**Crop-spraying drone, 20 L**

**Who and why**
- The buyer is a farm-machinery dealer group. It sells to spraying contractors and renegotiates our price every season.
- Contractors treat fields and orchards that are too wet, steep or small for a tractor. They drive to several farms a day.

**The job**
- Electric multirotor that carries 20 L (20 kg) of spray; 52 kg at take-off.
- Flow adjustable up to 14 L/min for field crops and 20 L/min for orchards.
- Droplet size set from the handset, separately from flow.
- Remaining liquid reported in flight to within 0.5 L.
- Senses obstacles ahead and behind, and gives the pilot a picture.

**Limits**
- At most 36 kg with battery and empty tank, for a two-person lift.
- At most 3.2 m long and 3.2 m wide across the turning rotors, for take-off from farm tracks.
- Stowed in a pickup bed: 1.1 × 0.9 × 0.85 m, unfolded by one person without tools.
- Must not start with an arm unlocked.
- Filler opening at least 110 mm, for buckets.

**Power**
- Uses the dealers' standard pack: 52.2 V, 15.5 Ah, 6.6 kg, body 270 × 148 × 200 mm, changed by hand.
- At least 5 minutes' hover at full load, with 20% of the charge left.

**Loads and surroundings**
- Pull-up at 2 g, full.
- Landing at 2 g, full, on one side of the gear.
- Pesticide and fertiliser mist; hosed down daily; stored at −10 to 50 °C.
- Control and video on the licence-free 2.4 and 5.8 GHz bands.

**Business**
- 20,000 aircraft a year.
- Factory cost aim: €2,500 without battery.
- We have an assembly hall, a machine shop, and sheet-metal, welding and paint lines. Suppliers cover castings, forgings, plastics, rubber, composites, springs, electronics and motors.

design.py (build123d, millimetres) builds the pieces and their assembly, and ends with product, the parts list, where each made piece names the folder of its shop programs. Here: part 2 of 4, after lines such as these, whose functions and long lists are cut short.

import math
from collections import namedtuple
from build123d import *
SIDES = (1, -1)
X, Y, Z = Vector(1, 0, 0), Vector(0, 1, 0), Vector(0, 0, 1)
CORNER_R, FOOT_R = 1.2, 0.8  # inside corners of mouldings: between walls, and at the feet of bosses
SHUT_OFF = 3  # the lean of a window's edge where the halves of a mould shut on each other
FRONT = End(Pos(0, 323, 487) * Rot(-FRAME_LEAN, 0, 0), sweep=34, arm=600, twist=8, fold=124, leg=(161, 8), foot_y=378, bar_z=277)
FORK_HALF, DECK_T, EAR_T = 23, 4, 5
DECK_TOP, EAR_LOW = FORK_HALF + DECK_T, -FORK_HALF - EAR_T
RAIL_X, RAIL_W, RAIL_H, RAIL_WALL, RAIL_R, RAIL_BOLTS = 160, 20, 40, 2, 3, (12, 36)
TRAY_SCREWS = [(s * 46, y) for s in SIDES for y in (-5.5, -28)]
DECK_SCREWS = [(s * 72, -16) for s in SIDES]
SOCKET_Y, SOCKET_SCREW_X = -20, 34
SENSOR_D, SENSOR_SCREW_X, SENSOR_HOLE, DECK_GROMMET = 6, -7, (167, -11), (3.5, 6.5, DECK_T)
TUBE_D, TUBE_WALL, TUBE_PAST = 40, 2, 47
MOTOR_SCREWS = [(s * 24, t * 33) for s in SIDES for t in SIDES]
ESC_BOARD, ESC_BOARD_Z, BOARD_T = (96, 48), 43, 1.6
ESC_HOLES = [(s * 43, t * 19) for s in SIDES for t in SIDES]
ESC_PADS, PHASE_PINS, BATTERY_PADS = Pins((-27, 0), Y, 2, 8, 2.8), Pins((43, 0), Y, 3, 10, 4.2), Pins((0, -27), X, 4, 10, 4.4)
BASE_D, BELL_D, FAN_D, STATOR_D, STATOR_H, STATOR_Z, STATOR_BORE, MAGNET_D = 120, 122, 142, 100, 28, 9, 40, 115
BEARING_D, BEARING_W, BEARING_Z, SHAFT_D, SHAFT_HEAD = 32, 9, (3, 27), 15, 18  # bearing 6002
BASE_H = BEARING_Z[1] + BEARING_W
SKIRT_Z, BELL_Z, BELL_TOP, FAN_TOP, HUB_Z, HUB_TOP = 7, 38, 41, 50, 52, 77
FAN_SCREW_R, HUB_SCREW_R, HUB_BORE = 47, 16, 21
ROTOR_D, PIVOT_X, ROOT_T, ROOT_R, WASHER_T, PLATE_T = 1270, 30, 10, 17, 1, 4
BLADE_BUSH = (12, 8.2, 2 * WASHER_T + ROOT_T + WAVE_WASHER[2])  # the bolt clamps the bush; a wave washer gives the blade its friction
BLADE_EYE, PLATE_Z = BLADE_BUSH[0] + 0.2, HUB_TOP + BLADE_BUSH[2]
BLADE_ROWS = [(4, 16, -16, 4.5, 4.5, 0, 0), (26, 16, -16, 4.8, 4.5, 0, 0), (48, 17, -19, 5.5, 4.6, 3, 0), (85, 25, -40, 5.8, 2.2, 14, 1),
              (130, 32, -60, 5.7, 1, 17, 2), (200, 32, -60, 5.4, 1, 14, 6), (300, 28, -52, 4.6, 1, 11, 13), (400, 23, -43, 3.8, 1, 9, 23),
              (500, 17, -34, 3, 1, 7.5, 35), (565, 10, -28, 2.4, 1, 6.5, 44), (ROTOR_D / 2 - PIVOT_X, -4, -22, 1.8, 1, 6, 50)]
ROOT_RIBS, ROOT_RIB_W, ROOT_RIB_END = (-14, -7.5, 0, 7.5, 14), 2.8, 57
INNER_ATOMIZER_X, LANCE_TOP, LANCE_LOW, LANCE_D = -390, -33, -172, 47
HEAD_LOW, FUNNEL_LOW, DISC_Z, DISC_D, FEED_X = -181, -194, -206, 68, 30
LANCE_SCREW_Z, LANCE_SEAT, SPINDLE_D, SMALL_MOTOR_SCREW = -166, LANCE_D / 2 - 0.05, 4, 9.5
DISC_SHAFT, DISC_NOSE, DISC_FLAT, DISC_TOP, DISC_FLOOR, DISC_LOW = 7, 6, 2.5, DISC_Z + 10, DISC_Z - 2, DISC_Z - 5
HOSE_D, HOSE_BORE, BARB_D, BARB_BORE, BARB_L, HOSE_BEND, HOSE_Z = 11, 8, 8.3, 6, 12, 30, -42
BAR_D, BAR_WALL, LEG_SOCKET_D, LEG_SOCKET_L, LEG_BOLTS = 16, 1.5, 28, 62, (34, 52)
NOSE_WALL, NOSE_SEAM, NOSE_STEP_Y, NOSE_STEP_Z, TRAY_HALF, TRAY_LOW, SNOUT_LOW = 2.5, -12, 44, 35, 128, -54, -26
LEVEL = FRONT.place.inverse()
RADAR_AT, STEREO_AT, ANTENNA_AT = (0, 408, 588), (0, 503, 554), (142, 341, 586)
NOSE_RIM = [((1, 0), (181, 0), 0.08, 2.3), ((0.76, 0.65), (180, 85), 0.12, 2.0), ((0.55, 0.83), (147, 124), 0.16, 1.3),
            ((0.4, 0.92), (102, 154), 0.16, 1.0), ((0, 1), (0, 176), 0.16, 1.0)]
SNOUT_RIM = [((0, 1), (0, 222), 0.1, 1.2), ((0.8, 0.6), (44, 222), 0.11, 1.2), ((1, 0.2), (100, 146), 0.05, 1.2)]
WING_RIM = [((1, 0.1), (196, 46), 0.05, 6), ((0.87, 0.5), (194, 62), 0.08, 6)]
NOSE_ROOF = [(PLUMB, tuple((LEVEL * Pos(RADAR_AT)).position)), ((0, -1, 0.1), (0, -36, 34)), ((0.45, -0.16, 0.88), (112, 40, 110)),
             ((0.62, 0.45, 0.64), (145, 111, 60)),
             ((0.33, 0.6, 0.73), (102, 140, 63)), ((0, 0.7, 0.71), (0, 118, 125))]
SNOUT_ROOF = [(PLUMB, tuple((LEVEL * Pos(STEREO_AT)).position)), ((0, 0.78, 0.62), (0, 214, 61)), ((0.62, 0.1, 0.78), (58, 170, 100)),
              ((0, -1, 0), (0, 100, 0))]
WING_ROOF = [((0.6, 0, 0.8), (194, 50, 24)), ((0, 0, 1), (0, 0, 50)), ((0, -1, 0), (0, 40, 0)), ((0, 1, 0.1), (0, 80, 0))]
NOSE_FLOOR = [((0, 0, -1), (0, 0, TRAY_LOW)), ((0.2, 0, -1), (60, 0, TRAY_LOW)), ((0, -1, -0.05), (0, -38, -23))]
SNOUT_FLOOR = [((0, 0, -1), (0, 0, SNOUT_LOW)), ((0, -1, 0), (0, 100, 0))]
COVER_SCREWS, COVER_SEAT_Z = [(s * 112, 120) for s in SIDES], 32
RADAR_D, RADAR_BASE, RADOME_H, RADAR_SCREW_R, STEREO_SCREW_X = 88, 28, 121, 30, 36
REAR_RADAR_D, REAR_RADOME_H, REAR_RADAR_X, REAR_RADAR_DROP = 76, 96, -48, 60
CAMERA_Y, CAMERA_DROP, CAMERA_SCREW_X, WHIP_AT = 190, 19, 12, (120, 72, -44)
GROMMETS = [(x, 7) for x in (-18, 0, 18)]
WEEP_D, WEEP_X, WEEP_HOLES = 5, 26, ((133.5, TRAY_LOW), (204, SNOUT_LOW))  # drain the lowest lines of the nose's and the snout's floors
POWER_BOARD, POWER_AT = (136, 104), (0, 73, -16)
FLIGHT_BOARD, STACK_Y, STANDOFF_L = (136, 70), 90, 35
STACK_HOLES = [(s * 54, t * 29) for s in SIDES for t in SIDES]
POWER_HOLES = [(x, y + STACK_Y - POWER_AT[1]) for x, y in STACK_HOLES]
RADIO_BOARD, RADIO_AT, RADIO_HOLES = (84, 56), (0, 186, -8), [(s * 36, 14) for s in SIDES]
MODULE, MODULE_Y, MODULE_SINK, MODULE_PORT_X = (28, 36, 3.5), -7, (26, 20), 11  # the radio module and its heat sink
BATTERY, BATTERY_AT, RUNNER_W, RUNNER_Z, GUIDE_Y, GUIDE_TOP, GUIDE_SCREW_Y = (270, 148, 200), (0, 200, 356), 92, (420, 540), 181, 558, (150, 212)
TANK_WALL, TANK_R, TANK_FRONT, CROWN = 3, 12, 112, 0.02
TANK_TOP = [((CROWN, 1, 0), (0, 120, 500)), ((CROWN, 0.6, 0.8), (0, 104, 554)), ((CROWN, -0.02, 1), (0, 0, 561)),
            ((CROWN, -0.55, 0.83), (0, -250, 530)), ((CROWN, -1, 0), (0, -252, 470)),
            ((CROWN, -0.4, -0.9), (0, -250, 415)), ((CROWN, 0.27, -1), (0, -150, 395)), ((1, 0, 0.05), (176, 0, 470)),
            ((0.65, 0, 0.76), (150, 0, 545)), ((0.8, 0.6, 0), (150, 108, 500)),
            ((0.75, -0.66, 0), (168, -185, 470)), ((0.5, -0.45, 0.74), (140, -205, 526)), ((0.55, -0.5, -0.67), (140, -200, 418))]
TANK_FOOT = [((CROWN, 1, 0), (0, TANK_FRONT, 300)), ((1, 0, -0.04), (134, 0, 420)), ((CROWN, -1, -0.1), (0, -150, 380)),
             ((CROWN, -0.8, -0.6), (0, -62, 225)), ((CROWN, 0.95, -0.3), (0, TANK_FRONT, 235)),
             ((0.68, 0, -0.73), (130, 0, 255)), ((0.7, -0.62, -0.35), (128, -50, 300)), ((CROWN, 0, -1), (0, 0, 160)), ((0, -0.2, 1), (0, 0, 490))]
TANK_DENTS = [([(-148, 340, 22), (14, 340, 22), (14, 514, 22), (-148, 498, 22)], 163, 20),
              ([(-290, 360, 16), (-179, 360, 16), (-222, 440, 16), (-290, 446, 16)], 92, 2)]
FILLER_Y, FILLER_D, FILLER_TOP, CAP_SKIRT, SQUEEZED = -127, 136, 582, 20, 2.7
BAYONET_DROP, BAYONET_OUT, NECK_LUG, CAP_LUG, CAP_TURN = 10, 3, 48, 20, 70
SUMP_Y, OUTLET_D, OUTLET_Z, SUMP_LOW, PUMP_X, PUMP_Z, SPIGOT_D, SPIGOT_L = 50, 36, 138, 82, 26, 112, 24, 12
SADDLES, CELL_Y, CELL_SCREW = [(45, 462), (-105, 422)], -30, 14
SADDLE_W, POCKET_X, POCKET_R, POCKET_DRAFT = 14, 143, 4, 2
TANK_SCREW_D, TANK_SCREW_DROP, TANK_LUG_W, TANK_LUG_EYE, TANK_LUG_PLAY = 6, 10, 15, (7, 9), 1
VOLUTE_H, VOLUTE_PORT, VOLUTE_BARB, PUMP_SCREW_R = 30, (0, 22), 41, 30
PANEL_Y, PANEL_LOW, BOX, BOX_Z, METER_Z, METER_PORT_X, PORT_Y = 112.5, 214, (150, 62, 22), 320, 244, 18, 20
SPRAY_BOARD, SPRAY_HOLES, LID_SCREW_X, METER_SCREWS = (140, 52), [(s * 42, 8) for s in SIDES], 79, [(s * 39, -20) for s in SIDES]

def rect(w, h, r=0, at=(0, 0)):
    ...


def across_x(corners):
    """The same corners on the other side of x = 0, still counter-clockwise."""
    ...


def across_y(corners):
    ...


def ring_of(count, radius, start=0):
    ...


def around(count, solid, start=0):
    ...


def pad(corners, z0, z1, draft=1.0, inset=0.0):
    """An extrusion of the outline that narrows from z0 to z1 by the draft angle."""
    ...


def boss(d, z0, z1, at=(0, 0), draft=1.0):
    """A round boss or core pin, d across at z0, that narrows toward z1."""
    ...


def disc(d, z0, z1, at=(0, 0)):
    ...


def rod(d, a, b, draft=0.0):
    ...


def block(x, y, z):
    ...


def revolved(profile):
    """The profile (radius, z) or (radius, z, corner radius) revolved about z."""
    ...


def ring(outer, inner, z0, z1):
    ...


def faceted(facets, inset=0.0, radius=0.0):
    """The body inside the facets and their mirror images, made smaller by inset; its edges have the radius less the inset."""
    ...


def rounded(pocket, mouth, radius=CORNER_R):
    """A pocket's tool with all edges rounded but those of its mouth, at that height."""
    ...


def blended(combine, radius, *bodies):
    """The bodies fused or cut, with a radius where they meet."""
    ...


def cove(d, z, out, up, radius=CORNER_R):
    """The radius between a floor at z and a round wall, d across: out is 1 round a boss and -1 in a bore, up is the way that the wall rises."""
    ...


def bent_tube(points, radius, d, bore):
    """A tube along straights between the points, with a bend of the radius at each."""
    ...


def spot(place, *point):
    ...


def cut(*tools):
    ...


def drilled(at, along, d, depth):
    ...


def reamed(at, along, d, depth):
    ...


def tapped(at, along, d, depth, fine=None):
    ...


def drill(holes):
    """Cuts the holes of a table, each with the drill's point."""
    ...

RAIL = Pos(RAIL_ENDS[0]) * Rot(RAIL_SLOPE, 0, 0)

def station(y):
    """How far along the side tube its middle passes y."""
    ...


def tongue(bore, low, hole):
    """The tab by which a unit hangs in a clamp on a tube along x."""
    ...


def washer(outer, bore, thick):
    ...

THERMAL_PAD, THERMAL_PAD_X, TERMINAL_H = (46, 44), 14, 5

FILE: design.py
def make_thermal_pad():
    with BuildPart() as sheet:
        with BuildSketch():
            RectangleRounded(*THERMAL_PAD, 3)
        extrude(amount=1)
    return sheet.part


def pin_places(row):
    return [Pos(Vector(row.at) + row.along * row.pitch * (k - (row.count - 1) / 2)) for k in range(row.count)]


def board(size, holes, *rows):
    with BuildPart() as laminate:
        with BuildSketch():
            Rectangle(*size)
            with Locations(*holes):
                Circle(1.6, mode=Mode.SUBTRACT)
            for row in rows:
                with Locations(*pin_places(row)):
                    Circle(row.hole / 2, mode=Mode.SUBTRACT)
        extrude(amount=BOARD_T)
    return laminate.part


def make_controller_board():
    return board(ESC_BOARD, ESC_HOLES, ESC_PADS, PHASE_PINS)


def make_power_board():
    return board(POWER_BOARD, POWER_HOLES, BATTERY_PADS)


def make_flight_board():
    return board(FLIGHT_BOARD, STACK_HOLES)


def make_radio_board():
    return board(RADIO_BOARD, RADIO_HOLES)


def make_spray_board():
    return board(SPRAY_BOARD, SPRAY_HOLES)


# ---- Motor and rotor ----

BASE_T, BASE_BORE, BEARING_SEAT = 4, 28, BEARING_D - 0.02  # N7 seats for two 6002 bearings
BASE_HOLES = [tapped((*p, 0), Z, 5, 10) for p in MOTOR_SCREWS]


def motor_base_casting():
    with BuildPart() as base:
        add(revolved([(13.6, 0), (BASE_D / 2, 0), (BASE_D / 2 - 0.1, BASE_T, 1), (22.3, BASE_T, 1), (22, STATOR_Z + 0.4), (20.9, STATOR_Z + 0.4),
                      (20.4, BASE_H), (13.6, BASE_H), (13, BASE_H / 2)]))
        add([boss(11, BASE_T - 1, 8, p, 3) for p in MOTOR_SCREWS])
        cut(*[boss(d, BASE_T + 1, -1, p, 4) for a, d in ((-30, 15), (0, 21), (30, 15), (90, 21)) for p in ring_of(2, 44, a)])
    return base.part


def make_motor_base():
    casting = motor_base_casting()
    seat, top = BEARING_SEAT / 2, BEARING_Z[0] + BEARING_W
    with BuildPart() as base:
        add(casting)
        cut(revolved([(0, -1), (seat + 0.5, -1), (seat + 0.5, 0), (seat, 0.5), (seat, top), (BASE_BORE / 2, top), (BASE_BORE / 2, BEARING_Z[1]),
                      (seat, BEARING_Z[1]), (seat, BASE_H - 0.5), (seat + 0.5, BASE_H),
                      (STATOR_BORE / 2 - 0.52, BASE_H), (STATOR_BORE / 2 - 0.02, BASE_H - 0.5), (STATOR_BORE / 2 - 0.02, STATOR_Z), (25, STATOR_Z), (25, 40), (0, 40)]))
        drill(BASE_HOLES)
    return base.part


def make_stator():
    """36 wound teeth on a spider with eight round holes."""
    with BuildPart() as stator:
        add(ring(STATOR_D, STATOR_BORE, 0, STATOR_H))
        cut(*around(36, block((38, 51), (-0.8, 0.8), (0, STATOR_H))), *[disc(11, 0, STATOR_H, p) for p in ring_of(8, 29)])
    return stator.part


def make_magnet_ring():
    return washer(MAGNET_D - 0.06, STATOR_D + 1, STATOR_H)


BELL_HOLES = [tapped((*p, HUB_Z), -Z, 4, 10) for p in ring_of(4, HUB_SCREW_R, 45)] + [tapped((*p, BELL_TOP), -Z, 3, 5)
    for p in ring_of(3, FAN_SCREW_R)]


def bell_casting():
    with BuildPart() as bell:
        add(revolved([(8.2, BELL_Z), (MAGNET_D / 2 - 1.2, BELL_Z), (MAGNET_D / 2 - 0.4, SKIRT_Z), (BELL_D / 2 - 0.5, SKIRT_Z),
                      (BELL_D / 2, BELL_Z + 1, 1), (FAN_D / 2 - 0.1, BELL_Z + 1), (FAN_D / 2, BELL_TOP),
                      (13.6, BELL_TOP), (13, HUB_Z), (8.7, HUB_Z)]))
        add([boss(9, BELL_TOP, HUB_Z, p, 2) for p in ring_of(4, HUB_SCREW_R, 45)])
        cut(*[boss(25, BELL_Z - 1, BELL_TOP + 1, p, 4) for p in ring_of(6, 38, 30)])
    return bell.part


def make_motor_bell():
    casting = bell_casting()
    with BuildPart() as bell:
        add(casting)
        cut(revolved([(0, 0), (MAGNET_D / 2 + 0.5, 0), (MAGNET_D / 2 + 0.5, SKIRT_Z), (MAGNET_D / 2, SKIRT_Z + 0.5),
                      (MAGNET_D / 2, STATOR_Z + STATOR_H), (0, STATOR_Z + STATOR_H)]), disc(SHAFT_HEAD, 0, 60))
        drill(BELL_HOLES)
    return bell.part


SHAFT_LOW, SHAFT_TOP = BEARING_Z[0] + 0.2, HUB_Z + 3
# The journal is k6. The collar takes the thrust from the bell and centres the hub.
JOURNAL_D, BELL_SEAT_D, COLLAR_D = SHAFT_D + 0.01, SHAFT_HEAD + 0.04, HUB_BORE - 0.04
SHAFT = [(0, SHAFT_LOW), (JOURNAL_D / 2 - 0.5, SHAFT_LOW), (JOURNAL_D / 2, SHAFT_LOW + 0.5), (JOURNAL_D / 2, BASE_H), (BELL_SEAT_D / 2, BASE_H),
         (BELL_SEAT_D / 2, HUB_Z), (COLLAR_D / 2, HUB_Z), (COLLAR_D / 2, SHAFT_TOP - 0.5), (COLLAR_D / 2 - 0.5, SHAFT_TOP), (0, SHAFT_TOP)]
BEARING_SPACER = (19, SHAFT_D + 0.5, BEARING_Z[1] - BEARING_Z[0] - BEARING_W)
SHAFT_HOLE = tapped((0, 0, SHAFT_LOW), Z, 6, 13)


def make_motor_shaft():
    with BuildPart() as shaft:
        add(revolved(SHAFT))
        drill([SHAFT_HOLE])
    return shaft.part


def make_bearing_spacer():
    """Between the inner rings, so that the shaft screw doesn't clamp through the balls."""
    return washer(*BEARING_SPACER)


def make_motor_fan():
    with BuildPart() as fan:
        add(revolved([(28.5, FAN_TOP - 2), (FAN_D / 2, FAN_TOP - 2), (FAN_D / 2 - 0.1, FAN_TOP), (31, FAN_TOP), (30.5, FAN_TOP + 6, 1),
                      (25, FAN_TOP + 6), (25.1, FAN_TOP + 4), (28.2, FAN_TOP + 4)]))
        add(around(24, Pos(61, 0) * pad(rect(19, 1.8), FAN_TOP - 2, BELL_TOP), 7.5))
        add([boss(7, FAN_TOP - 2, BELL_TOP, p) for p in ring_of(3, FAN_SCREW_R)])
        cut(*[boss(3.5, FAN_TOP, BELL_TOP, p, 0.6) for p in ring_of(3, FAN_SCREW_R)])
    return fan.part


HUB_HOLES = [tapped((s * PIVOT_X, 0, HUB_TOP), -Z, 8, 18) for s in SIDES] + [drilled((*p, HUB_Z), Z, 4.5, 5)
    for p in ring_of(4, HUB_SCREW_R, 45)] + [drilled((0, 0, HUB_Z), Z, HUB_BORE, 5)]


def hub_casting():
    half = [(0, -29, 26), (PIVOT_X + ROOT_R, -14, 13), (PIVOT_X + ROOT_R, 14, 13)]
    with BuildPart() as hub:
        add([pad(half + [(-x, -y, r) for x, y, r in half], HUB_TOP, HUB_TOP - 5, 3), boss(49, HUB_TOP, HUB_Z, draft=2)])
        add([boss(16, HUB_TOP, HUB_TOP - 15, (s * PIVOT_X, 0), 2) for s in SIDES])
        cut(boss(42.5, HUB_TOP, HUB_Z + 4, draft=2), boss(HUB_BORE - 1, HUB_Z + 5, HUB_Z - 1, draft=4),
            *[boss(6.2, HUB_TOP, HUB_TOP - 16, (s * PIVOT_X, 0), 2.5) for s in SIDES])
    return hub.part


def make_rotor_hub():
    casting = hub_casting()
    with BuildPart() as hub:
        add(casting)
        drill(HUB_HOLES)
    return hub.part


CLAMP_PLATE = rect(2 * (PIVOT_X + ROOT_R), 2 * ROOT_R, 14)


def make_clamp_plate():
    with BuildPart() as plate:
        add(pad(CLAMP_PLATE, 0, PLATE_T, 0))
        with Locations((-PIVOT_X, 0), (PIVOT_X, 0)):
            Hole(4.1)
    return plate.part


def make_blade_washer():
    return washer(2 * ROOT_R - 2, BLADE_EYE, WASHER_T)


def make_blade_bush():
    return washer(*BLADE_BUSH)


ROOT_POCKETS, ROOT_POCKET_D, ROOT_WEB = ring_of(10, 12)[4:7], 5.6, 3
FLUTE_STARTS, FLUTE_END = (-6.5, 7.5, 7.5, -6.5), 19  # flutes carry the ribs on past the eye


def blade_line(row, hand, face):
    """Points from the leading to the trailing edge: on the back (face 1), the camber line (0) or the underside (-1)."""
    x, lead, trail, thick, edge, pitch, rise = row
    points = []
    for u, full in ((0, 0), (0.05, 0.5), (0.15, 0.85), (0.32, 1), (0.55, 0.8), (0.8, 0.4), (1, 0)):
        y = lead + (trail - lead) * u
        camber = 0.01 * min(pitch, 12) * (lead - trail) * u * (1 - u)
        points.append(Vector(x, hand * y, rise + y * math.tan(math.radians(pitch)) + camber + face * (edge + (thick - edge) * full) / 2))
    return points


def blade(hand):
    sections = []
    for row in BLADE_ROWS:
        back, under = blade_line(row, hand, 1), blade_line(row, hand, -1)
        steps = [abs(p.Y - back[0].Y) / (row[1] - row[2]) for p in back]
        sections.append(Wire([Edge.make_spline(back, parameters=steps), Edge.make_line(back[-1], under[-1]),
                              Edge.make_spline(under, parameters=steps), Edge.make_line(under[0], back[0])]))
    rib = [(0, ROOT_T / 2), (ROOT_R + 5, ROOT_T / 2), (ROOT_RIB_END, 0.6)]
    gaps = [(a + ROOT_RIB_W / 2, b - ROOT_RIB_W / 2) for a, b in zip(ROOT_RIBS, ROOT_RIBS[1:])]
    flutes = [[(x, a, 1.7), (FLUTE_END, a), (FLUTE_END, b), (x, b, 1.7)] for x, (a, b) in zip(FLUTE_STARTS, gaps)]
    with BuildPart() as piece:
        add(Solid.make_loft(sections))
        add([boss(2 * ROOT_R, 0, s * ROOT_T / 2, draft=1.5) for s in SIDES])
        add([Plane.XZ.offset(y).location * pad(rib + across_y(rib), -ROOT_RIB_W / 2, ROOT_RIB_W / 2, 0) for y in ROOT_RIBS])
        cut(disc(BLADE_EYE, -ROOT_T, ROOT_T), *[boss(ROOT_POCKET_D, s * ROOT_T / 2, s * ROOT_WEB / 2, p, 2) for s in SIDES for p in ROOT_POCKETS])
        cut(*[pad(flute, s * ROOT_WEB / 2, s * ROOT_T, 0) for s in SIDES for flute in flutes])
    return piece.part


def make_ccw_blade():
    return blade(1)


def make_cw_blade():
    return blade(-1)


# ---- Atomizers ----

def lance_core():
    hollow = revolved([(0, LANCE_LOW), (LANCE_D / 2 - 2.5, LANCE_LOW), (19.2, -64, 3), (14.7, -55, 5), (14.3, LANCE_TOP - 3.6, 2), (0, LANCE_TOP - 3.6)])
    return hollow.fuse(*[pad(rect(w, 2, 0.6), LANCE_TOP - 4, LANCE_TOP + h, 0.6) for w, h in ((21, 2.5), (10, 8))])


def make_lance():
    with BuildPart() as lance:
        add(revolved([(0, LANCE_LOW), (LANCE_D / 2, LANCE_LOW), (21.7, -63, 5), (17.2, -54, 3), (16.8, LANCE_TOP - 0.6, 2), (0, LANCE_TOP + 0.4)]))
        add(tongue(TUBE_D, LANCE_TOP - 1, 4.3))
        cut(lance_core(), rod(3.2, (0, -30, LANCE_SCREW_Z), (0, 30, LANCE_SCREW_Z)))
        cut(Rot(90, 0, 0) * pad(rect(9, 30, 4, (0, -88)), 26, 12, 2))
    return lance.part


def teardrop(z0, z1, wall=0.0):
    """The plan of the feed chamber: round, with a bay under the hose."""
    return boss(LANCE_D + 1 - 2 * wall, z0, z1, draft=2).fuse(pad([(10, -14), (FEED_X + 7, -5, 5), (FEED_X + 7, 5, 5), (10, 14)], z0, z1, 2, wall))


def feed_chamber(floor):
    """The chamber's hollow, from its seam to a rounded floor."""
    room = teardrop(HEAD_LOW, floor, 2.4)
    return room.fillet(CORNER_R, room.faces().sort_by_distance((0, 0, floor))[0].edges())


HEAD_HOLES = [drilled((0, s * 21, LANCE_SCREW_Z), Y * -s, 2.3, 7) for s in SIDES]


def head_moulding():
    """Carries the motor, takes the hose, and keeps the shaft dry in a tube."""
    with BuildPart() as head:
        add(teardrop(LANCE_LOW, HEAD_LOW))
        cut(feed_chamber(LANCE_LOW - 3))
        add([boss(LANCE_D - 5.5, LANCE_LOW, LANCE_LOW + 10), boss(DISC_SHAFT + 4.6, LANCE_LOW - 2, FUNNEL_LOW),
             boss(BARB_D + 0.2, LANCE_LOW, LANCE_LOW + BARB_L, (FEED_X, 0), 0.6)])
        cut(rounded(boss(LANCE_D - 13.5, LANCE_LOW + 10, LANCE_LOW), LANCE_LOW + 10), boss(DISC_SHAFT + 1.2, LANCE_LOW, FUNNEL_LOW - 1, draft=0.6),
            boss(BARB_BORE + 0.3, LANCE_LOW - 3, LANCE_LOW + BARB_L, (FEED_X, 0), 0.6))
        add([pad(rect(7, 3.4, 1, (0, s * 16.2)), LANCE_LOW, LANCE_LOW + 10) for s in SIDES])
        cut(*[disc(3.2, LANCE_LOW - 3, LANCE_LOW, (0, s * SMALL_MOTOR_SCREW)) for s in SIDES])
    return head.part


def make_atomizer_head():
    moulding = head_moulding()
    with BuildPart() as head:
        add(moulding)
        drill(HEAD_HOLES)
    return head.part


def make_atomizer_funnel():
    with BuildPart() as funnel:
        add(teardrop(HEAD_LOW, FUNNEL_LOW, 0.3))
        cut(feed_chamber(FUNNEL_LOW + 2), disc(19, FUNNEL_LOW, HEAD_LOW))
    return funnel.part


DISC_HOLE = [reamed((0, 0, DISC_TOP), -Z, DISC_SHAFT + 0.02, 7)]


def disc_moulding():
    """Centred by its reamed bore, driven by the flat on the shaft's nose, and held on by a screw in the shaft's end."""
    with BuildPart() as spinner:
        add([boss(DISC_D, DISC_Z, DISC_Z - 2, draft=3), boss(DISC_SHAFT + 5, DISC_Z, DISC_TOP), boss(10, DISC_Z - 2, DISC_LOW, draft=5)])
        add(around(18, pad(rect(17, 1.4, at=(24.5, 0)), DISC_Z, DISC_Z + 2.5, 2)))
        flat = pad(rect(4, 8, at=(DISC_FLAT + 2.03, 0)), DISC_FLOOR, DISC_FLOOR + 4.2, 0.6)
        cut(boss(DISC_NOSE + 0.1, DISC_FLOOR, DISC_TOP, draft=-0.6) - flat, disc(3.2, DISC_LOW, DISC_FLOOR))
    return spinner.part


def make_spray_disc():
    moulding = disc_moulding()
    with BuildPart() as spinner:
        add(moulding)
        drill(DISC_HOLE)
    return spinner.part


def make_disc_hood():
    """The disc's upper layer, welded on its ribs."""
    z, r = DISC_Z + 2.5, DISC_D / 2
    with BuildPart() as hood:
        add(revolved([(r - 4.5, z), (r, z), (r - 0.1, z + 1.5), (r - 3.5, z + 1.5, CORNER_R), (r - 10, z + 8.5, CORNER_R + 1.5),
                      (14, z + 8.5), (14.1, z + 7), (r - 10.8, z + 7, CORNER_R)]))
    return hood.part


def make_atomizer_motor():
    with BuildPart() as motor:
        add(revolved([(0, 0), (14, 0), (14, 38, 2), (0, 38)]))
        cut(disc(DISC_SHAFT + 0.06, 0, 6), disc(20.2, 6, 32.1), *[disc(3, 0, 5.5, (0, s * SMALL_MOTOR_SCREW)) for s in SIDES])
    return motor.part


def make_atomizer_rotor():
    end = DISC_FLOOR - LANCE_LOW
    with BuildPart() as rotor:
        add([disc(DISC_NOSE, end, end + 5.3), disc(DISC_SHAFT, end + 5.3, 7), disc(20, 6.05, 32.05)])
        cut(block((DISC_FLAT, 4), (-4, 4), (end, end + 5.3)), disc(3, end, end + 7))
    return rotor.part


TEE_X, TEE_BODY, TEE_INLET_Y, TAP_Y = INNER_ATOMIZER_X + FEED_X, 7, -26, 10


def make_hose_tee():
    """Its inlet lies to one side, so that the hose passes the lance. A tap shuts the branch to the inner atomizer."""
    reach = TEE_BODY + BARB_L
    with BuildPart() as tee:
        add(Rot(90, 0, 0) * pad(rect(2 * TEE_BODY, 2 * TEE_BODY, 2), -6, 6 - TEE_INLET_Y, 0))
        add([rod(BARB_D, (0, 0, 0), (reach, 0, 0)), rod(BARB_D, (0, TEE_INLET_Y, 0), (-reach, TEE_INLET_Y, 0)), disc(BARB_D, -reach, -TEE_BODY)])
        add(rod(12, (0, 6, 0), (0, TAP_Y, 0)))
        cut(rod(9, (0, 4, 0), (0, TEE_INLET_Y - 4, 0)), rod(6.06, (0, 5.5, 0), (0, TAP_Y, 0)))
        cut(rod(BARB_BORE, (3, 0, 0), (reach, 0, 0)), rod(BARB_BORE, (-3, TEE_INLET_Y, 0), (-reach, TEE_INLET_Y, 0)), disc(BARB_BORE, -reach, -3))
    return tee.part


def make_tap_lever():
    with BuildPart() as lever:
        add([rod(6, (0, 5.55, 0), (0, TAP_Y + 1, 0)), Rot(-90, 0, 0) * pad(rect(22, 8, 3, (6.5, 0)), TAP_Y + 0.05, TAP_Y + 4, 0)])
    return lever.part


def make_hose_clip():
    """z = 0 is the end of its hose."""
    with BuildPart() as clip:
        add([disc(HOSE_D + 1, 3, 9), block((0, HOSE_D / 2 + 2.5), (-1.5, 1.5), (3, 9))])
        cut(disc(HOSE_D, 3, 9), block((HOSE_D / 2 + 0.5, HOSE_D / 2 + 2), (-1, 1), (3, 9)))
    return clip.part


def hose(points):
    with BuildPart() as piece:
        add(bent_tube(points, HOSE_BEND, HOSE_D, HOSE_BORE))
    return piece.part


def make_drop_hose():
    return washer(HOSE_D, HOSE_BORE, HOSE_Z - TEE_BODY - LANCE_LOW)


def make_arm_hose():
    """From the tee into the arm, out through the end cap and down the outer lance."""
    return hose([(TEE_X + TEE_BODY, 0, HOSE_Z), (TEE_X + 29, 0, HOSE_Z), (TEE_X + 85, 0, -11), (-70, 0, -11), (-10, 0, -3), (48, 0, -3), (48, 0, -75),
                 (FEED_X, 0, -125), (FEED_X, 0, LANCE_LOW)])


def pump_hose_points(side):
    x, y = side * (PUMP_X + VOLUTE_PORT[1]), PANEL_Y + PORT_Y
    return [(x, SUMP_Y + VOLUTE_BARB - BARB_L, PUMP_Z), (x, y, PUMP_Z), (side * METER_PORT_X, y, METER_Z - 56), (side * METER_PORT_X, y, METER_Z - 28)]


def make_right_pump_hose():
    return hose(pump_hose_points(1))


def make_left_pump_hose():
    return hose(pump_hose_points(-1))


# ---- Nose ----

def nose_body(up, wall=0.0, radius=0.0):
    """The cover's (up = 1) or the tray's (-1) faceted body, or with a wall the room inside it, whose corners have the radius."""
    seam = ((0, 0, -up), (0, 0, NOSE_SEAM - up * 2 * wall))
    bodies = []
    for rim, rest in ((NOSE_RIM, NOSE_ROOF), (SNOUT_RIM, SNOUT_ROOF), (WING_RIM, WING_ROOF)) if up > 0 else ((NOSE_RIM, NOSE_FLOOR),
        (SNOUT_RIM, SNOUT_FLOOR)):
        facets = [((*way, lean if up > 0 else -0.04), (*point, NOSE_SEAM)) for way, point, lean, _ in rim]
        facets += [((*way, -lean), (*point, NOSE_SEAM - 5)) for way, point, _, lean in rim if up < 0]
        bodies.append(faceted(facets + rest + [seam], wall, radius and wall + radius))
    if up > 0:
        foot = ANTENNA_AT[2] - 36 - wall
        plinths = [boss(42 - 1.6 * wall, ANTENNA_AT[2] - wall, foot, (s * ANTENNA_AT[0], ANTENNA_AT[1]), -12) for s in SIDES]
        bodies += [LEVEL * (rounded(plinth, foot, radius) if radius else plinth) for plinth in plinths]
    elif not wall:  # the snout's floor runs into the nose with a radius
        reach = faceted(facets + SNOUT_FLOOR[1:] + [seam])
        bodies[1] = blended(Solid.fuse, CORNER_R, bodies[0], block((-300, 300), (-300, 300), (SNOUT_LOW, 0))) & reach
    body = bodies[0]
    for other in bodies[1:]:
        body = blended(Solid.fuse, CORNER_R, body, other) if up > 0 and not wall else body.fuse(other)
    return body

def cover_holes():
    """Where the units on the cover are screwed and wired, with each hole's size."""
    holes = [(Vector(RADAR_AT) + Vector(p), 5.2) for p in ring_of(3, RADAR_SCREW_R, 30)] + [(Vector(RADAR_AT), 22), (Vector(STEREO_AT), 14)]
    return holes + [h for s in SIDES for h in ((Vector(STEREO_AT) + X * s * STEREO_SCREW_X, 4), (Vector(s * ANTENNA_AT[0], *ANTENNA_AT[1:]), 11))]


COVER_WELLS = [(p, COVER_SEAT_Z, 8, 3.8) for p in COVER_SCREWS] + [(p, DECK_TOP, 9, 4.5) for p in DECK_SCREWS]


def make_nose_cover():
    outer, middle = nose_body(1), nose_body(1, NOSE_WALL / 2)
    with BuildPart() as cover:
        add(outer)
        cut(nose_body(1, NOSE_WALL, CORNER_R))
        cut(pad(rect(500, 200, at=(0, NOSE_STEP_Y - 100)), NOSE_STEP_Z, NOSE_SEAM - 1, -2), pad(rect(92, 100, 8, (0, -50)), NOSE_STEP_Z - 1, 130, -1))
        add([boss(d + 4.4, z, 130, p, -1) & middle for p, z, d, _ in COVER_WELLS])
        fillet(cover.edges(Select.NEW), FOOT_R)
        cut(*[boss(d, z + NOSE_WALL, 130, p, -1) for p, z, d, _ in COVER_WELLS], *[disc(d, z, z + NOSE_WALL, p) for p, z, _, d in COVER_WELLS])
        cut(*[Pos(spot(LEVEL, *(p - Z * NOSE_WALL / 2))) * boss(d + 0.2, 5, -5) for p, d in cover_holes()])
        vent = [(27, 209), (46, 186), (51, 186), (32, 209)]
        cut(pad(vent, 60, 110, -1), pad(across_x(vent), 60, 110, -1))
    return cover.part


def make_nose_tray():
    skin = nose_body(-1, NOSE_WALL / 2).fuse(block((-170, 170), (-30, 215), (NOSE_SEAM, 60)))
    corners = lambda wall: [pad(rect(120, 120, 6, (s * (TRAY_HALF + 60), NOSE_STEP_Y - 58)), NOSE_SEAM + 6, TRAY_LOW - 1, -1, -wall) for s in SIDES]
    towers = [(p, COVER_SEAT_Z, 2.8) for p in COVER_SCREWS] + [((x, y + STACK_Y), POWER_AT[2], 2.4) for x, y in STACK_HOLES]
    radio = [(x, y + RADIO_AT[1]) for x, y in RADIO_HOLES]
    whips = [(s * WHIP_AT[0], WHIP_AT[1]) for s in SIDES]
    with BuildPart() as tray:
        add(nose_body(-1).cut(*corners(0)))
        cut(blended(Solid.cut, FOOT_R, nose_body(-1, NOSE_WALL, CORNER_R), *corners(NOSE_WALL)), pad(rect(400, 100, at=(0, -49)), -FORK_HALF - 0.3, 0, -2))
        add([pad(rect(12.6, 12.6, 6, p) if p[1] > -20 else rect(12.6, 24, 6, (p[0], p[1] - 5.7)), -FORK_HALF, TRAY_LOW, -1) & skin for p in TRAY_SCREWS])
        fillet(tray.edges(Select.NEW).filter_by(lambda e: e.center().Z < -FORK_HALF - 1), FOOT_R)
        add([boss(11, z - 9, TRAY_LOW, p, -1) & skin for p, z, _ in towers])
        fillet(tray.edges(Select.NEW), FOOT_R)
        add([boss(7.4, z - 10, z, p) for p, z, _ in towers])
        add([boss(7, SNOUT_LOW + 1, RADIO_AT[2], p) for p in radio] + [boss(13, WHIP_AT[2] + 3, z, p, 2) for p in whips
            for z in (WHIP_AT[2], WHIP_AT[2] + 11)])
        add([Pos(*p) * cove(7, SNOUT_LOW + NOSE_WALL, 1, 1, FOOT_R) for p in radio])
        cut(*[boss(8.4, -FORK_HALF - 3, TRAY_LOW - 1, p, -1) for p in TRAY_SCREWS], *[disc(4.5, -FORK_HALF - 3, -FORK_HALF, p) for p in TRAY_SCREWS])
        cut(*[boss(6.6, z - 11.5, TRAY_LOW - 1, p, -1) for p, z, _ in towers], *[disc(d, z - 11.5, z, p) for p, z, d in towers])
        cut(*[disc(2.3, RADIO_AT[2] - 10, RADIO_AT[2], p) for p in radio], *[disc(7, WHIP_AT[2] - 5, 0, p) for p in whips])
        cut(*[disc(3.4, SNOUT_LOW, SNOUT_LOW + 3, (s * CAMERA_SCREW_X, CAMERA_Y)) for s in SIDES],
            disc(13, SNOUT_LOW, SNOUT_LOW + 3, (0, CAMERA_Y - 8)), *[disc(8, TRAY_LOW, TRAY_LOW + 3, p) for p in GROMMETS])
        cut(*[disc(WEEP_D, z, z + 2 * NOSE_WALL, (s * WEEP_X, y)) for y, z in WEEP_HOLES for s in SIDES])
    return tray.part


def radome(d, height):
    r, top = d / 2, d / 2 - height * math.tan(math.radians(1))
    with BuildPart() as dome:
        add(revolved([(r - 2, 0), (r, 0), (top, height, 6), (0, height), (0, height - 2), (top - 2, height - 2, 4)]))
    return dome.part


def make_front_radome():
    return radome(RADAR_D, RADOME_H)


def make_rear_radome():
    return radome(REAR_RADAR_D, REAR_RADOME_H)


def radar(d, height):
    """The base, the spigot for the radome, and the antenna array."""
    r = d / 2
    base = revolved([(0, 0), (r, 0, 1), (r, 16), (r - 1, 17), (r, 18), (r, RADAR_BASE), (r - 2.06, RADAR_BASE), (r - 2.2, RADAR_BASE + 8), (0, RADAR_BASE + 8)])
    return base.fuse(pad(rect(d - 18, 18, 3), RADAR_BASE, RADAR_BASE + height - 10, 0))


def make_front_radar():
    with BuildPart() as unit:
        add(radar(RADAR_D, RADOME_H))
        cut(*[disc(4, 0, 10, p) for p in ring_of(3, RADAR_SCREW_R, 30)])
    return unit.part


REAR_RADAR_AXIS = Pos(-RADAR_BASE / 2 - 2, 0, -REAR_RADAR_DROP) * Rot(0, 90, 0)


def make_rear_radar():
    with BuildPart() as unit:
        add([REAR_RADAR_AXIS * radar(REAR_RADAR_D, REAR_RADOME_H), REAR_RADAR_AXIS * boss(40, 0, -12, draft=15)])
        add(tongue(BAR_D, -21.5, 3.8).fuse(block((-15, 11), (-6, 6), (-26, -20))))
    return unit.part


def make_stereo_camera():
    with BuildPart() as bar:
        with BuildSketch(Plane.XZ):
            with Locations((0, 18)):
                SlotOverall(150, 22)
            with Locations((0, 5)):
                Rectangle(116, 10)
        extrude(amount=12, both=True)
        cut(*[rod(d, (s * x, 10, 19), (s * x, 13, 19)) for s in SIDES for x, d in ((64, 14), (29, 8))], rod(5, (-44, 10, 19), (-44, 13, 19)))
        cut(*[disc(3, 0, 8, (s * STEREO_SCREW_X, 0)) for s in SIDES])
    return bar.part


def make_satellite_antenna():
    with BuildPart() as antenna:
        add(revolved([(0, -10), (5, -10), (5, 0), (22, 0), (22, 6, 1), (16.5, 7), (15.5, 35, 3), (0, 35)]))
    return antenna.part


def make_radio_antenna():
    with BuildPart() as antenna:
        add(revolved([(0, -48), (3.5, -48, 2), (5, -8), (6, -6), (6, 0), (3.45, 0), (3.45, 11), (0, 11)]))
    return antenna.part


ANTENNA_PORTS = [(s * MODULE_PORT_X, 3 - MODULE[1] / 2, MODULE[2] + 1.2) for s in SIDES]
VIDEO_PORT = (0, 3 - MODULE[1] / 2, MODULE[2] + 4)


def make_radio_module():
    """Soldered on the radio board. The antenna and video sockets stand on its rear edge, behind the heat sink."""
    (w, length, t), (sink_l, sink_h), fin, fins = MODULE, MODULE_SINK, 1.2, 5
    with BuildPart() as module:
        Box(w, length, t, align=(Align.CENTER, Align.CENTER, Align.MIN))
        with BuildSketch(Plane.XY.offset(t)), Locations((0, (length - sink_l) / 2)):
            Rectangle(w, sink_l)
        extrude(amount=2)
        with BuildSketch(Plane.XY.offset(t)), Locations((0, (length - sink_l) / 2)), GridLocations((w - fin) / (fins - 1), 0, fins, 1):
            Rectangle(fin, sink_l)
        extrude(amount=sink_h)
        add([disc(2, t, ANTENNA_PORTS[0][2], port[:2]) for port in ANTENNA_PORTS] + [pad(rect(8, 4.5, at=VIDEO_PORT[:2]), t, VIDEO_PORT[2], 0)])
    return module.part


def make_camera_mount():
    with BuildPart() as mount:
        add(Plane.YZ.location * pad([(-13, -CAMERA_DROP - 9, 8), (11, -CAMERA_DROP - 9, 8), (15, 0), (-15, 0)], -21, 21, 0))
        cut(block((-15.1, 15.1), (-20, 20), (-40, -5)), rod(6.06, (-19, 0, -CAMERA_DROP), (19, 0, -CAMERA_DROP)),
            *[disc(3, -4.6, 0, (s * CAMERA_SCREW_X, 0)) for s in SIDES])
    return mount.part


def make_pilot_camera():
    with BuildPart() as camera:
        add([rod(26, (-15, 0, 0), (15, 0, 0)), rod(6, (-18.9, 0, 0), (18.9, 0, 0)), rod(15, (0, 0, 0), (0, 17, 0))])
        cut(rod(10, (0, 15.5, 0), (0, 18, 0)))
    return camera.part


def make_work_lamp():
    with BuildPart() as lamp:
        add([Rot(90, 0, 0) * pad(rect(68, 32, 6, (0, -37)), -14, 14, 0), tongue(BAR_D, -22, 3.8)])
        cut(Rot(90, 0, 0) * pad(rect(58, 23, 3, (0, -37)), -14, -12, 0))
        add([rod(7, (x, 11, z), (x, 13.5, z)) for x in range(-22, 23, 11) for z in (-42, -32)])
    return lamp.part


def grommet(bore, hole, wall, head):
    r = hole / 2
    with BuildPart() as bush:
        add(revolved([(bore / 2, -head), (r + 1.5, -head, 1), (r + 1.5, 0), (r, 0), (r, wall), (r + 1, wall), (r + 0.2, wall + 1.5),
                      (bore / 2, wall + 1.5)]))
    return bush.part


def make_grommet():
    return grommet(4, 8, NOSE_WALL, 4)


def make_deck_grommet():
    return grommet(*DECK_GROMMET, 1.5)


def make_standoff():
    with BuildPart() as post:
        with BuildSketch():
            RegularPolygon(2.75, 6, major_radius=False)
        extrude(amount=STANDOFF_L)
        add(disc(3, -8, 0))
        cut(disc(3, STANDOFF_L - 8, STANDOFF_L))
    return post.part


# ---- Battery ----

SOCKET_TOP, GUIDE_WEB, GUIDE_DEEP = 538, 3, 14
BLADES_Y = spot(FRONT.place, 0, SOCKET_Y, DECK_TOP).Y


def contact_blades(play):
    return [block((x - 1 - play, x + 1 + play), (BLADES_Y - 6 - play, BLADES_Y + 6 + play), (SOCKET_TOP - 2, SOCKET_TOP + 12 + play))
            for x in range(-20, 21, 8)]


def make_battery_socket():
    """The blade connector on the front frame's deck."""
    with BuildPart() as socket:
        add(pad(rect(56, 26, 3, (0, SOCKET_Y)), DECK_TOP, DECK_TOP + 40, 0))
        split(bisect_by=Plane(LEVEL * Pos(0, 0, SOCKET_TOP)), keep=Keep.BOTTOM)
        add([pad(rect(80, 16, 5, (0, SOCKET_Y)), DECK_TOP, DECK_TOP + 4, 0), *[LEVEL * b for b in contact_blades(0)]])
        cut(*[disc(4.5, DECK_TOP, DECK_TOP + 4, (s * SOCKET_SCREW_X, SOCKET_Y)) for s in SIDES])
    return socket.part


def make_battery():
    (w, d, h), home = BATTERY, Pos(BATTERY_AT).inverse()
    runner = RAIL_X - RAIL_W / 2 - GUIDE_WEB - 0.2
    with BuildPart() as pack:
        add([pad(rect(w - 6, d - 6, 12), 6, h - 30, 0), pad(rect(w, d, 14), h - 34, h - 8, 0), pad(rect(w, d, 14), h - 8, h, 40),
             pad(rect(w - 2, d - 2, 13), 8, 15, 0)])
        add([pad(rect(28, 28, 8, (s * (w / 2 - 14), t * (d / 2 - 14))), 0, 24, 0) for s in SIDES for t in SIDES])
        cut(*[block((x - 3, x + 3), (t * (d / 2 - 5), t * d), (34, h - 44)) for x in (-100, -70, -40, 40, 70, 100) for t in SIDES])
        cut(*[block((-14, 14), (d / 2 - 7, d), (z, z + 6)) for z in range(24, 70, 10)])
        arch = [(-104, h - 4), (104, h - 4), (62, h + 38, 40), (-62, h + 38, 40)]
        add(Rot(90, 0, 0) * (pad(arch, -14, 14, 0) - pad([(-84, h - 4), (84, h - 4), (55, h + 26, 28), (-55, h + 26, 28)], -14, 14, 0)))
        add([disc(16, h, h + 2, (0, -44)), home * block((-32, 32), (BATTERY_AT[1] + d / 2 - 12, BLADES_Y + 11), (SOCKET_TOP + 1, SOCKET_TOP + 18))])
        for s in SIDES:
            shoe = block((s * (w / 2 - 4), s * runner), (GUIDE_Y - RUNNER_W / 2, GUIDE_Y + RUNNER_W / 2), RUNNER_Z)
            add(home * shoe.fillet(CORNER_R, shoe.edges() - shoe.faces().sort_by(Axis((0, 0, 0), X * s))[0].edges() - shoe.faces().sort_by(Axis.Z)[-1].edges()))
            cut(*[home * block((s * (runner - 6), s * runner), (y - 7, y + 7), RUNNER_Z) for y in GUIDE_SCREW_Y])
        cut(*[home * b for b in contact_blades(0.02)])
    return pack.part


def guide_screws(side):
    return [(side * (GUIDE_Y - y), spot(RAIL, 0, station(y), 0).Z) for y in GUIDE_SCREW_Y]


def make_battery_guide():
    """A channel for the battery's runner, with a latch tongue: y is the height, z points at the battery. It fits either side."""
    w, low = RUNNER_W + 0.4, RUNNER_Z[0]
    with BuildPart() as guide:
        add(pad([(-w / 2 - 3.4, low - 3.4, 4), (w / 2 + 3.4, low - 3.4, 4), (w / 2 + 3.4, GUIDE_TOP, 2), (-w / 2 - 3.4, GUIDE_TOP, 2)], 0, GUIDE_DEEP))
        cut(rounded(pad(rect(w, 200, at=(0, low + 100)), GUIDE_WEB, GUIDE_DEEP + 1, -0.6), GUIDE_DEEP + 1))
        with BuildSketch():
            with Locations(*[(s * 26, 518) for s in SIDES]):
                RectangleRounded(22, 54, 5)
            with Locations(*[(s * 9, GUIDE_TOP) for s in SIDES]):
                RectangleRounded(3, 110, 1.2)
            with Locations(*guide_screws(1), *guide_screws(-1)):
                Circle(2.25)
        extrude(amount=GUIDE_WEB, mode=Mode.SUBTRACT)
        barb = [(-1.15, 2), (14, 2), (3, GUIDE_WEB + 1.8), (1.65, GUIDE_WEB + 1.8)]  # a long lead-in, and 45 degrees to let go
        add(Plane.YZ.location * pad([(RUNNER_Z[1] + y, z) for y, z in barb], -6, 6, 0))
    return guide.part


# ---- Tank and spray system ----

def tank_body(wall=0.0, top=FILLER_TOP):
    """The tank's outside, or with a wall its inside: a wide top that sits on the load cells, and a funnel between the side tubes."""
    body = blended(Solid.fuse, 3 + wall, faceted(TANK_TOP, wall, TANK_R), faceted(TANK_FOOT, wall, TANK_R))
    dents = [pad(corners, 190, floor - wall, lean, -wall / math.cos(math.radians(lean))) for corners, floor, lean in TANK_DENTS]
    dents += [pad(rect(30, 70, 8, (y, z - 35)), POCKET_X - wall, 190, -POCKET_DRAFT, -wall) for y, z in SADDLES]
    for dent in dents:
        dent = Plane.YZ.location * dent.fillet(POCKET_R + wall, dent.faces().sort_by(Axis.Z)[0].edges())
        body = blended(Solid.cut, 6 - wall, body, dent, dent.mirror(Plane.YZ))
    for neck in (disc(FILLER_D - 2 * wall, 540, top + wall, (0, FILLER_Y)), disc(OUTLET_D - 2 * wall, OUTLET_Z + wall, 180, (0, SUMP_Y))):
        body = blended(Solid.fuse, 1 + wall, body, neck)
    return body


def tank_outside(top=FILLER_TOP):
    """With the four lugs and two stops of the cap's bayonet."""
    r = FILLER_D / 2
    lug = revolved([(r - 1, -0.1), (r + BAYONET_OUT, 0.3), (r + BAYONET_OUT, 2.5), (r - 1, 3.1)]) & Plane.YZ.location * pad(rect(NECK_LUG, 20), r - 8, r + 8, 2)
    stop = ring(FILLER_D + 2 * BAYONET_OUT - 0.4, FILLER_D - 1, -9, 9) & Plane.YZ.location * pad(rect(3, 6, at=(NECK_LUG / 2 - 2, -1.5)), r - 8, r + 8, 2)
    return tank_body(top=top).fuse(*[Pos(0, FILLER_Y, FILLER_TOP - BAYONET_DROP) * solid for solid in around(4, lug) + around(2, stop)])


TANK_OUTLET = [drilled((0, SUMP_Y, OUTLET_Z), Z, 24, 5)]


def make_tank():
    outer, inner = tank_outside(), tank_body(TANK_WALL)
    with BuildPart() as tank:
        add(outer)
        cut(inner)
        drill(TANK_OUTLET)
    return tank.part


TANK_LUG_L = RAIL_X - SADDLE_W / 2 - TANK_LUG_PLAY - POCKET_X
TANK_LUG_LOW = -TANK_LUG_EYE[0] / 2 - 5


def tank_lug_lead():
    """All that lies outboard of the lug's face, and of the slope that leads it down past its saddle."""
    knee, slope = TANK_LUG_LOW + 4, math.tan(math.radians(30))
    return Plane.YZ.location * pad([(knee - 30, TANK_LUG_L - 30 * slope), (knee, TANK_LUG_L), (40, TANK_LUG_L), (40, 40), (knee - 30, 40)], -40, 40, 0)


def make_tank_lug():
    """Hot-plate welded, in a jig, to the back and roof of a saddle's pocket: z runs outboard along the screw, y up.
    The eye is open above the screw, so that the weight stays on the saddle."""
    half, (eye_w, eye_h) = TANK_LUG_W / 2, TANK_LUG_EYE
    roof = TANK_SCREW_DROP + TANK_LUG_L * math.tan(math.radians(POCKET_DRAFT))
    side = [(half, TANK_LUG_LOW, 6), (half, roof)]
    with BuildPart() as lug:
        add(pad(side + across_x(side), TANK_LUG_L, 0, POCKET_DRAFT))
        fillet(lug.faces().sort_by(Axis.Z)[0].edges().sort_by(Axis.Y)[-1], POCKET_R)
        cut(pad(rect(eye_w, eye_h, 3, (0, (eye_h - eye_w) / 2)), 0, TANK_LUG_L, -0.6), tank_lug_lead())
    return lug.part


CAP_SEAL, VENT_AT = (FILLER_D - 1, FILLER_D - 16, 4), (-40, 28)
CAP_BORE, CAP_LEDGE = FILLER_D + 2 * BAYONET_OUT + 1, 0.05 - SQUEEZED - BAYONET_DROP


def cap_windows(more=0.0):
    """The room of the four blades that mould the lugs' upper faces."""
    inner, outer, top = FILLER_D / 2 + 0.4 - more, CAP_BORE / 2 + 0.35 + more, 9
    lean = (top - CAP_LEDGE) * math.tan(math.radians(SHUT_OFF))
    blade = revolved([(inner, CAP_LEDGE), (outer, CAP_LEDGE), (outer + 0.3, top), (inner - lean, top)])
    return around(4, blade & pad(rect(90, CAP_LUG + 0.2 + more, at=(45, 0)), CAP_LEDGE, top, -SHUT_OFF))


def make_filler_cap():
    """z = 0 is the face that presses the seal. Each bayonet lug is moulded through a window outside the seal."""
    r, low, ledge, seat = CAP_BORE / 2, -CAP_SKIRT, CAP_LEDGE, 1.025 * CAP_SEAL[1] / 2
    with BuildPart() as cap:
        add(revolved([(r + 0.3, low), (r + 7, low), (r + 6.95, low + 3), (r + 3.3, low + 3), (r + 2.9, 3, 2.5), (0, 3), (0, 0), (seat - 2, 0),
                      (seat - 1.8, -4), (seat - 0.05, -4), (seat, 0), (r, 0)]))
        add(around(4, ring(2 * r + 2, FILLER_D + 1, ledge - 3, ledge) & block((0, 90), (-CAP_LUG / 2, CAP_LUG / 2), (low, 0))))
        cut(*cap_windows())
        add(around(16, pad(rect(4, 3, 1, (r + 3.8, 0)), low + 2, 0, 2), 11.25))
        add(pad(rect(104, 24, 10), 2, 13, 8))
        cut(pad(rect(104, 24, 10), -0.1, 10, 8, 2.7), disc(8, -1, 4, VENT_AT))
    return cap.part


def make_cap_seal():
    """Closed-cell EPDM foam, soft enough for a hand to shut the bayonet. It is stretched 2.5% over the cap's spigot."""
    return washer(*CAP_SEAL)


def make_vent_valve():
    with BuildPart() as valve:
        add(revolved([(0, -5.5), (3.6, -5.5), (4.9, -3), (4.15, -3), (4.15, 0), (9, 0), (9, 5, 2), (0, 5)]))
    return valve.part


CELL = Pos(0, station(CELL_Y), RAIL_H / 2)
SADDLE_HOLES = [[spot((RAIL * CELL).inverse(), s * SADDLE_W / 2, y, z - TANK_SCREW_DROP) for s in SIDES] for y, z in SADDLES]


def make_load_cell():
    """A double-ended beam, screwed to the side tube at its middle, with a cross-tapped saddle at each end."""
    home, half = (RAIL * CELL).inverse(), SADDLE_W / 2
    with BuildPart() as cell:
        add([home * block((-half, half), (y - half, y + half), (z - 70, z + 0.2)) for y, z in SADDLES])
        cut(*[rod(TANK_SCREW_D, *ends) for ends in SADDLE_HOLES])
        split(bisect_by=Plane.XY.offset(2), keep=Keep.TOP)
        add([block((-8, 8), (-84, 98), (2, 10)), block((-8, 8), (-22, 22), (0, 2))])
        cut(*[disc(4.5, 0, 10, (0, s * CELL_SCREW)) for s in SIDES], *[rod(4, (-9, y, 6), (9, y, 6)) for y in (-42, -36, 36, 42)])
    return cell.part


GAUGE_D, DRAIN_D, PORT_PITCH, PORT_GAP = 10, 33, 1.5, 2.4
# An O-ring seals round each pump's spigot, so that the pump can be turned until its outlet points forward.
# It clears the thread, and goes on with silicone grease over lead-ins to ISO 3601-2 on its seat and in the gland's mouth.
RING_SEAT_D, LEAD_ANGLE, GLAND_LEAD, THREAD_CHAMFER, SHOULDER_R = SPIGOT_D + 1, 20, 1.5, 1, 0.4
PORT_END, PORT_GLAND, PORT_GLAND_L, PORT_RELIEF_L = PUMP_X + SPIGOT_L - 0.8, RING_SEAT_D + 3.2, 4.7, 8.2
LEAD_SLOPE = math.tan(math.radians(LEAD_ANGLE))
PUMP_NOSE, PUMP_THREAD_L, THRUST_Z, IMPELLER_TOP, BUSH_D, BUSH_FLANGE = -7.5, 12.5, SPIGOT_L + 3, 46.8, 5.5, 0.75
DRAIN_SPIGOT = [(DRAIN_D / 2, SPIGOT_L), (DRAIN_D / 2, 0, SHOULDER_R)]
PUMP_SPIGOT = [(SPIGOT_D / 2 - THREAD_CHAMFER, PUMP_NOSE), (SPIGOT_D / 2, PUMP_NOSE + THREAD_CHAMFER), (SPIGOT_D / 2, PUMP_NOSE + PUMP_THREAD_L),
               (RING_SEAT_D / 2, PUMP_NOSE + PUMP_THREAD_L + (RING_SEAT_D - SPIGOT_D) / 2 / LEAD_SLOPE), (RING_SEAT_D / 2, SPIGOT_L - 2.2),
               (RING_SEAT_D / 2 + 1, SPIGOT_L - 0.5)]
IMPELLER_NOSE = THRUST_Z + 0.8 + BUSH_FLANGE
SUMP_HOLES = [tapped((0, OUTLET_D / 2 + 6, 0), -Y, GAUGE_D, 12, 1), tapped((0, 0, SUMP_LOW - PUMP_Z), Z, DRAIN_D, 12, PORT_PITCH),
              *[tapped((s * (PORT_END - PORT_RELIEF_L), 0, 0), X * -s, SPIGOT_D, 12, PORT_PITCH) for s in SIDES]]


def sump_moulding():
    """The cross that is welded under the tank: z = 0 on the pumps' axis."""
    top, low, r = OUTLET_Z - PUMP_Z, SUMP_LOW - PUMP_Z, OUTLET_D / 2
    with BuildPart() as sump:
        add(revolved([(0, low), (r + 1.5, low), (r + 1.5, top - 3), (r + 3.5, top), (r + 3.5, top + 14), (0, top + 14)]))
        add([rod(SPIGOT_D + 9, (-PORT_END, 0, 0), (PORT_END, 0, 0)), rod(17, (0, 0, 0), (0, r + 6, 0), 1)])
        cut(disc(OUTLET_D, top, top + 14), boss(DRAIN_D - 2, low, top - 3, draft=0.6), disc(24, top - 3, top))
        cut(*[rod(SPIGOT_D - 2, (s * PORT_END, 0, 0), (s * 5, 0, 0), 0.6) for s in SIDES], rod(GAUGE_D - 1.4, (0, 30, 0), (0, 0, 0), 1))
        for d, deep in ((PORT_GLAND, PORT_GLAND_L), (RING_SEAT_D + 0.3, PORT_RELIEF_L)):
            cut(*[rod(d, (s * PORT_END, 0, 0), (s * (PORT_END - deep), 0, 0)) for s in SIDES])
        cut(*[rod(PORT_GLAND, (s * (PORT_END - GLAND_LEAD), 0, 0), (s * PORT_END, 0, 0), -LEAD_ANGLE) for s in SIDES])
    return sump.part


def make_sump():
    moulding = sump_moulding()
    with BuildPart() as sump:
        add(moulding)
        drill(SUMP_HOLES)
    return sump.part


def turned_spigot(moulding, contour):
    """The thread is cut, not moulded on an unscrewing core"""
    clear = contour[-1][0] + 2
    with BuildPart() as piece:
        add(moulding)
        cut(revolved([*contour, (clear, contour[-1][1]), (clear, contour[0][1])]))
    return piece.part


def sump_cap_moulding():
    """A ribbed knob below z = 0, and a spigot that takes the strainer."""
    with BuildPart() as cap:
        add([boss(DRAIN_D + 9.5, 0, -10), boss(DRAIN_D + 1, 0, SPIGOT_L)])
        add(around(8, pad(rect(6, 3, 1, (DRAIN_D / 2 + 6, 0)), 0, -9)))
        cut(rounded(boss(DRAIN_D + 3, -10, -3), -10), rounded(boss(26.92, 0, SPIGOT_L, draft=-0.6), SPIGOT_L, FOOT_R))
    return cap.part


def make_sump_cap():
    return turned_spigot(sump_cap_moulding(), DRAIN_SPIGOT)


SUMP_SEAL, GAUGE_SEAL = (DRAIN_D + 7, DRAIN_D + 0.5, 3), (GAUGE_D + 6, GAUGE_D + 0.1, 2)


def make_sump_seal():
    return washer(*SUMP_SEAL)


def make_gauge_seal():
    return washer(*GAUGE_SEAL)


def make_strainer():
    """A cage whose 50-mesh gauze isn't drawn"""
    height = OUTLET_Z - 3 - SUMP_LOW + PORT_GAP
    with BuildPart() as cage:
        add(revolved([(12, 0), (13.5, 0, FOOT_R + 0.1), (13.5, height), (12, height)]))
        cut(*around(6, block((-15, 15), (-2, 2), (6, height - 6))))
    return cage.part


def make_level_gauge():
    with BuildPart() as gauge:
        add([disc(GAUGE_D, -10, 0), disc(16, 0, 12)])
    return gauge.part


PUMP_SCREWS = ring_of(4, PUMP_SCREW_R, 45)


def pump_flange(z0, z1, draft):
    return boss(55, z0, z1, draft=draft).fuse(*around(4, pad(rect(14, 9, 4, (PUMP_SCREW_R - 2.5, 0)), z0, z1, draft), 45))


def volute_moulding():
    """z runs out from the sump; the outlet points along y. A spider in the inlet holds the spindle and takes the impeller's thrust."""
    port = VOLUTE_PORT[1]
    with BuildPart() as volute:
        add([pump_flange(port, VOLUTE_H, 1), boss(52, port, SPIGOT_L), boss(RING_SEAT_D + 1.2, SPIGOT_L, PUMP_NOSE),
             rod(BARB_D, (0, 20, port), (0, VOLUTE_BARB, port))])
        add([cove(52, port, 1, -1), cove(RING_SEAT_D + 1.2, SPIGOT_L, 1, -1)])
        cut(boss(18, PUMP_NOSE, THRUST_Z), rounded(boss(46.4, VOLUTE_H, THRUST_Z), VOLUTE_H), rounded(disc(51.4, VOLUTE_H - 1.6, VOLUTE_H), VOLUTE_H, SHOULDER_R))
        add([boss(8.6, THRUST_Z, 5.5, draft=2), *around(3, pad(rect(7, 2, at=(6.5, 0)), THRUST_Z, 7))])
        cut(boss(SPINDLE_D + 0.2, THRUST_Z, 7.6, draft=0.6))
        cut(rod(BARB_BORE + 0.4, (0, VOLUTE_BARB, port), (0, 18, port), 0.6), *[disc(2.3, port, VOLUTE_H, p) for p in PUMP_SCREWS])
    return volute.part


def make_pump_volute():
    return turned_spigot(volute_moulding(), PUMP_SPIGOT)


def make_pump_cup():
    """Shuts the wet side off from the motor's magnets, and holds the spindle."""
    with BuildPart() as cup:
        add([pump_flange(VOLUTE_H, VOLUTE_H + 2.5, 2), boss(27.4, VOLUTE_H, 55, draft=0.6), ring(46, 42, VOLUTE_H - 2.5, VOLUTE_H)])
        cut(rounded(boss(24.2, VOLUTE_H, 53, draft=0.6), VOLUTE_H))
        add([boss(8.4, 53, 48), cove(8.4, 53, 1, -1, FOOT_R), cove(27.4, VOLUTE_H + 2.5, 1, 1), cove(42, VOLUTE_H, -1, -1)])
        cut(disc(SPINDLE_D - 0.04, 47, 53), *[disc(3.2, VOLUTE_H, VOLUTE_H + 3, p) for p in PUMP_SCREWS])
    return cup.part


IMPELLER_HOLE = [reamed((0, 0, IMPELLER_TOP), -Z, BUSH_D - 0.03, IMPELLER_TOP - IMPELLER_NOSE + 1)]


def impeller_moulding():
    with BuildPart() as impeller:
        add([boss(43.4, 24.5, 27, draft=2), boss(9.6, 24.5, IMPELLER_NOSE), boss(12.6, 27, 32.5), boss(10.2, 27, IMPELLER_TOP, draft=0.6)])
        add(around(6, pad(rect(13.5, 2, at=(14.75, 0)), 24.5, THRUST_Z + 0.6)))
        cut(boss(BUSH_D - 0.5, IMPELLER_TOP, THRUST_Z, draft=0.6))
    return impeller.part


def make_impeller():
    moulding = impeller_moulding()
    with BuildPart() as impeller:
        add(moulding)
        drill(IMPELLER_HOLE)
    return impeller.part


def make_impeller_bush():
    with BuildPart() as bush:
        add([disc(BUSH_D, -5.25, 0), disc(9.5, 0, BUSH_FLANGE)])
        cut(disc(SPINDLE_D + 0.06, -6, 1))
    return bush.part


def make_impeller_magnet():
    with BuildPart() as magnet:
        add(disc(22.6, 0, 14))
        cut(boss(10.12, 0, 14, draft=0.6))
    return magnet.part


def make_pump_motor():
    z = VOLUTE_H + 2.5
    with BuildPart() as motor:
        add([pump_flange(z, z + 3, 0), revolved([(0, z), (25, z), (25, 88), (27, 89), (27, 102, 4), (0, 102)])])
        cut(disc(42, z, 60), disc(8.06, 60, 66), disc(24.2, 66, 92.1), *[disc(3.2, z, z + 3, p) for p in PUMP_SCREWS])
    return motor.part


def make_pump_rotor():
    with BuildPart() as rotor:
        add([ring(40, 28, VOLUTE_H + 3.5, 56), disc(40, 56, 59), disc(8, 59, 67), disc(24, 66.05, 92.05)])
    return rotor.part


PANEL_T, SPRAY_BOARD_Z, WELD_RIB_X = 2.5, 8, 32
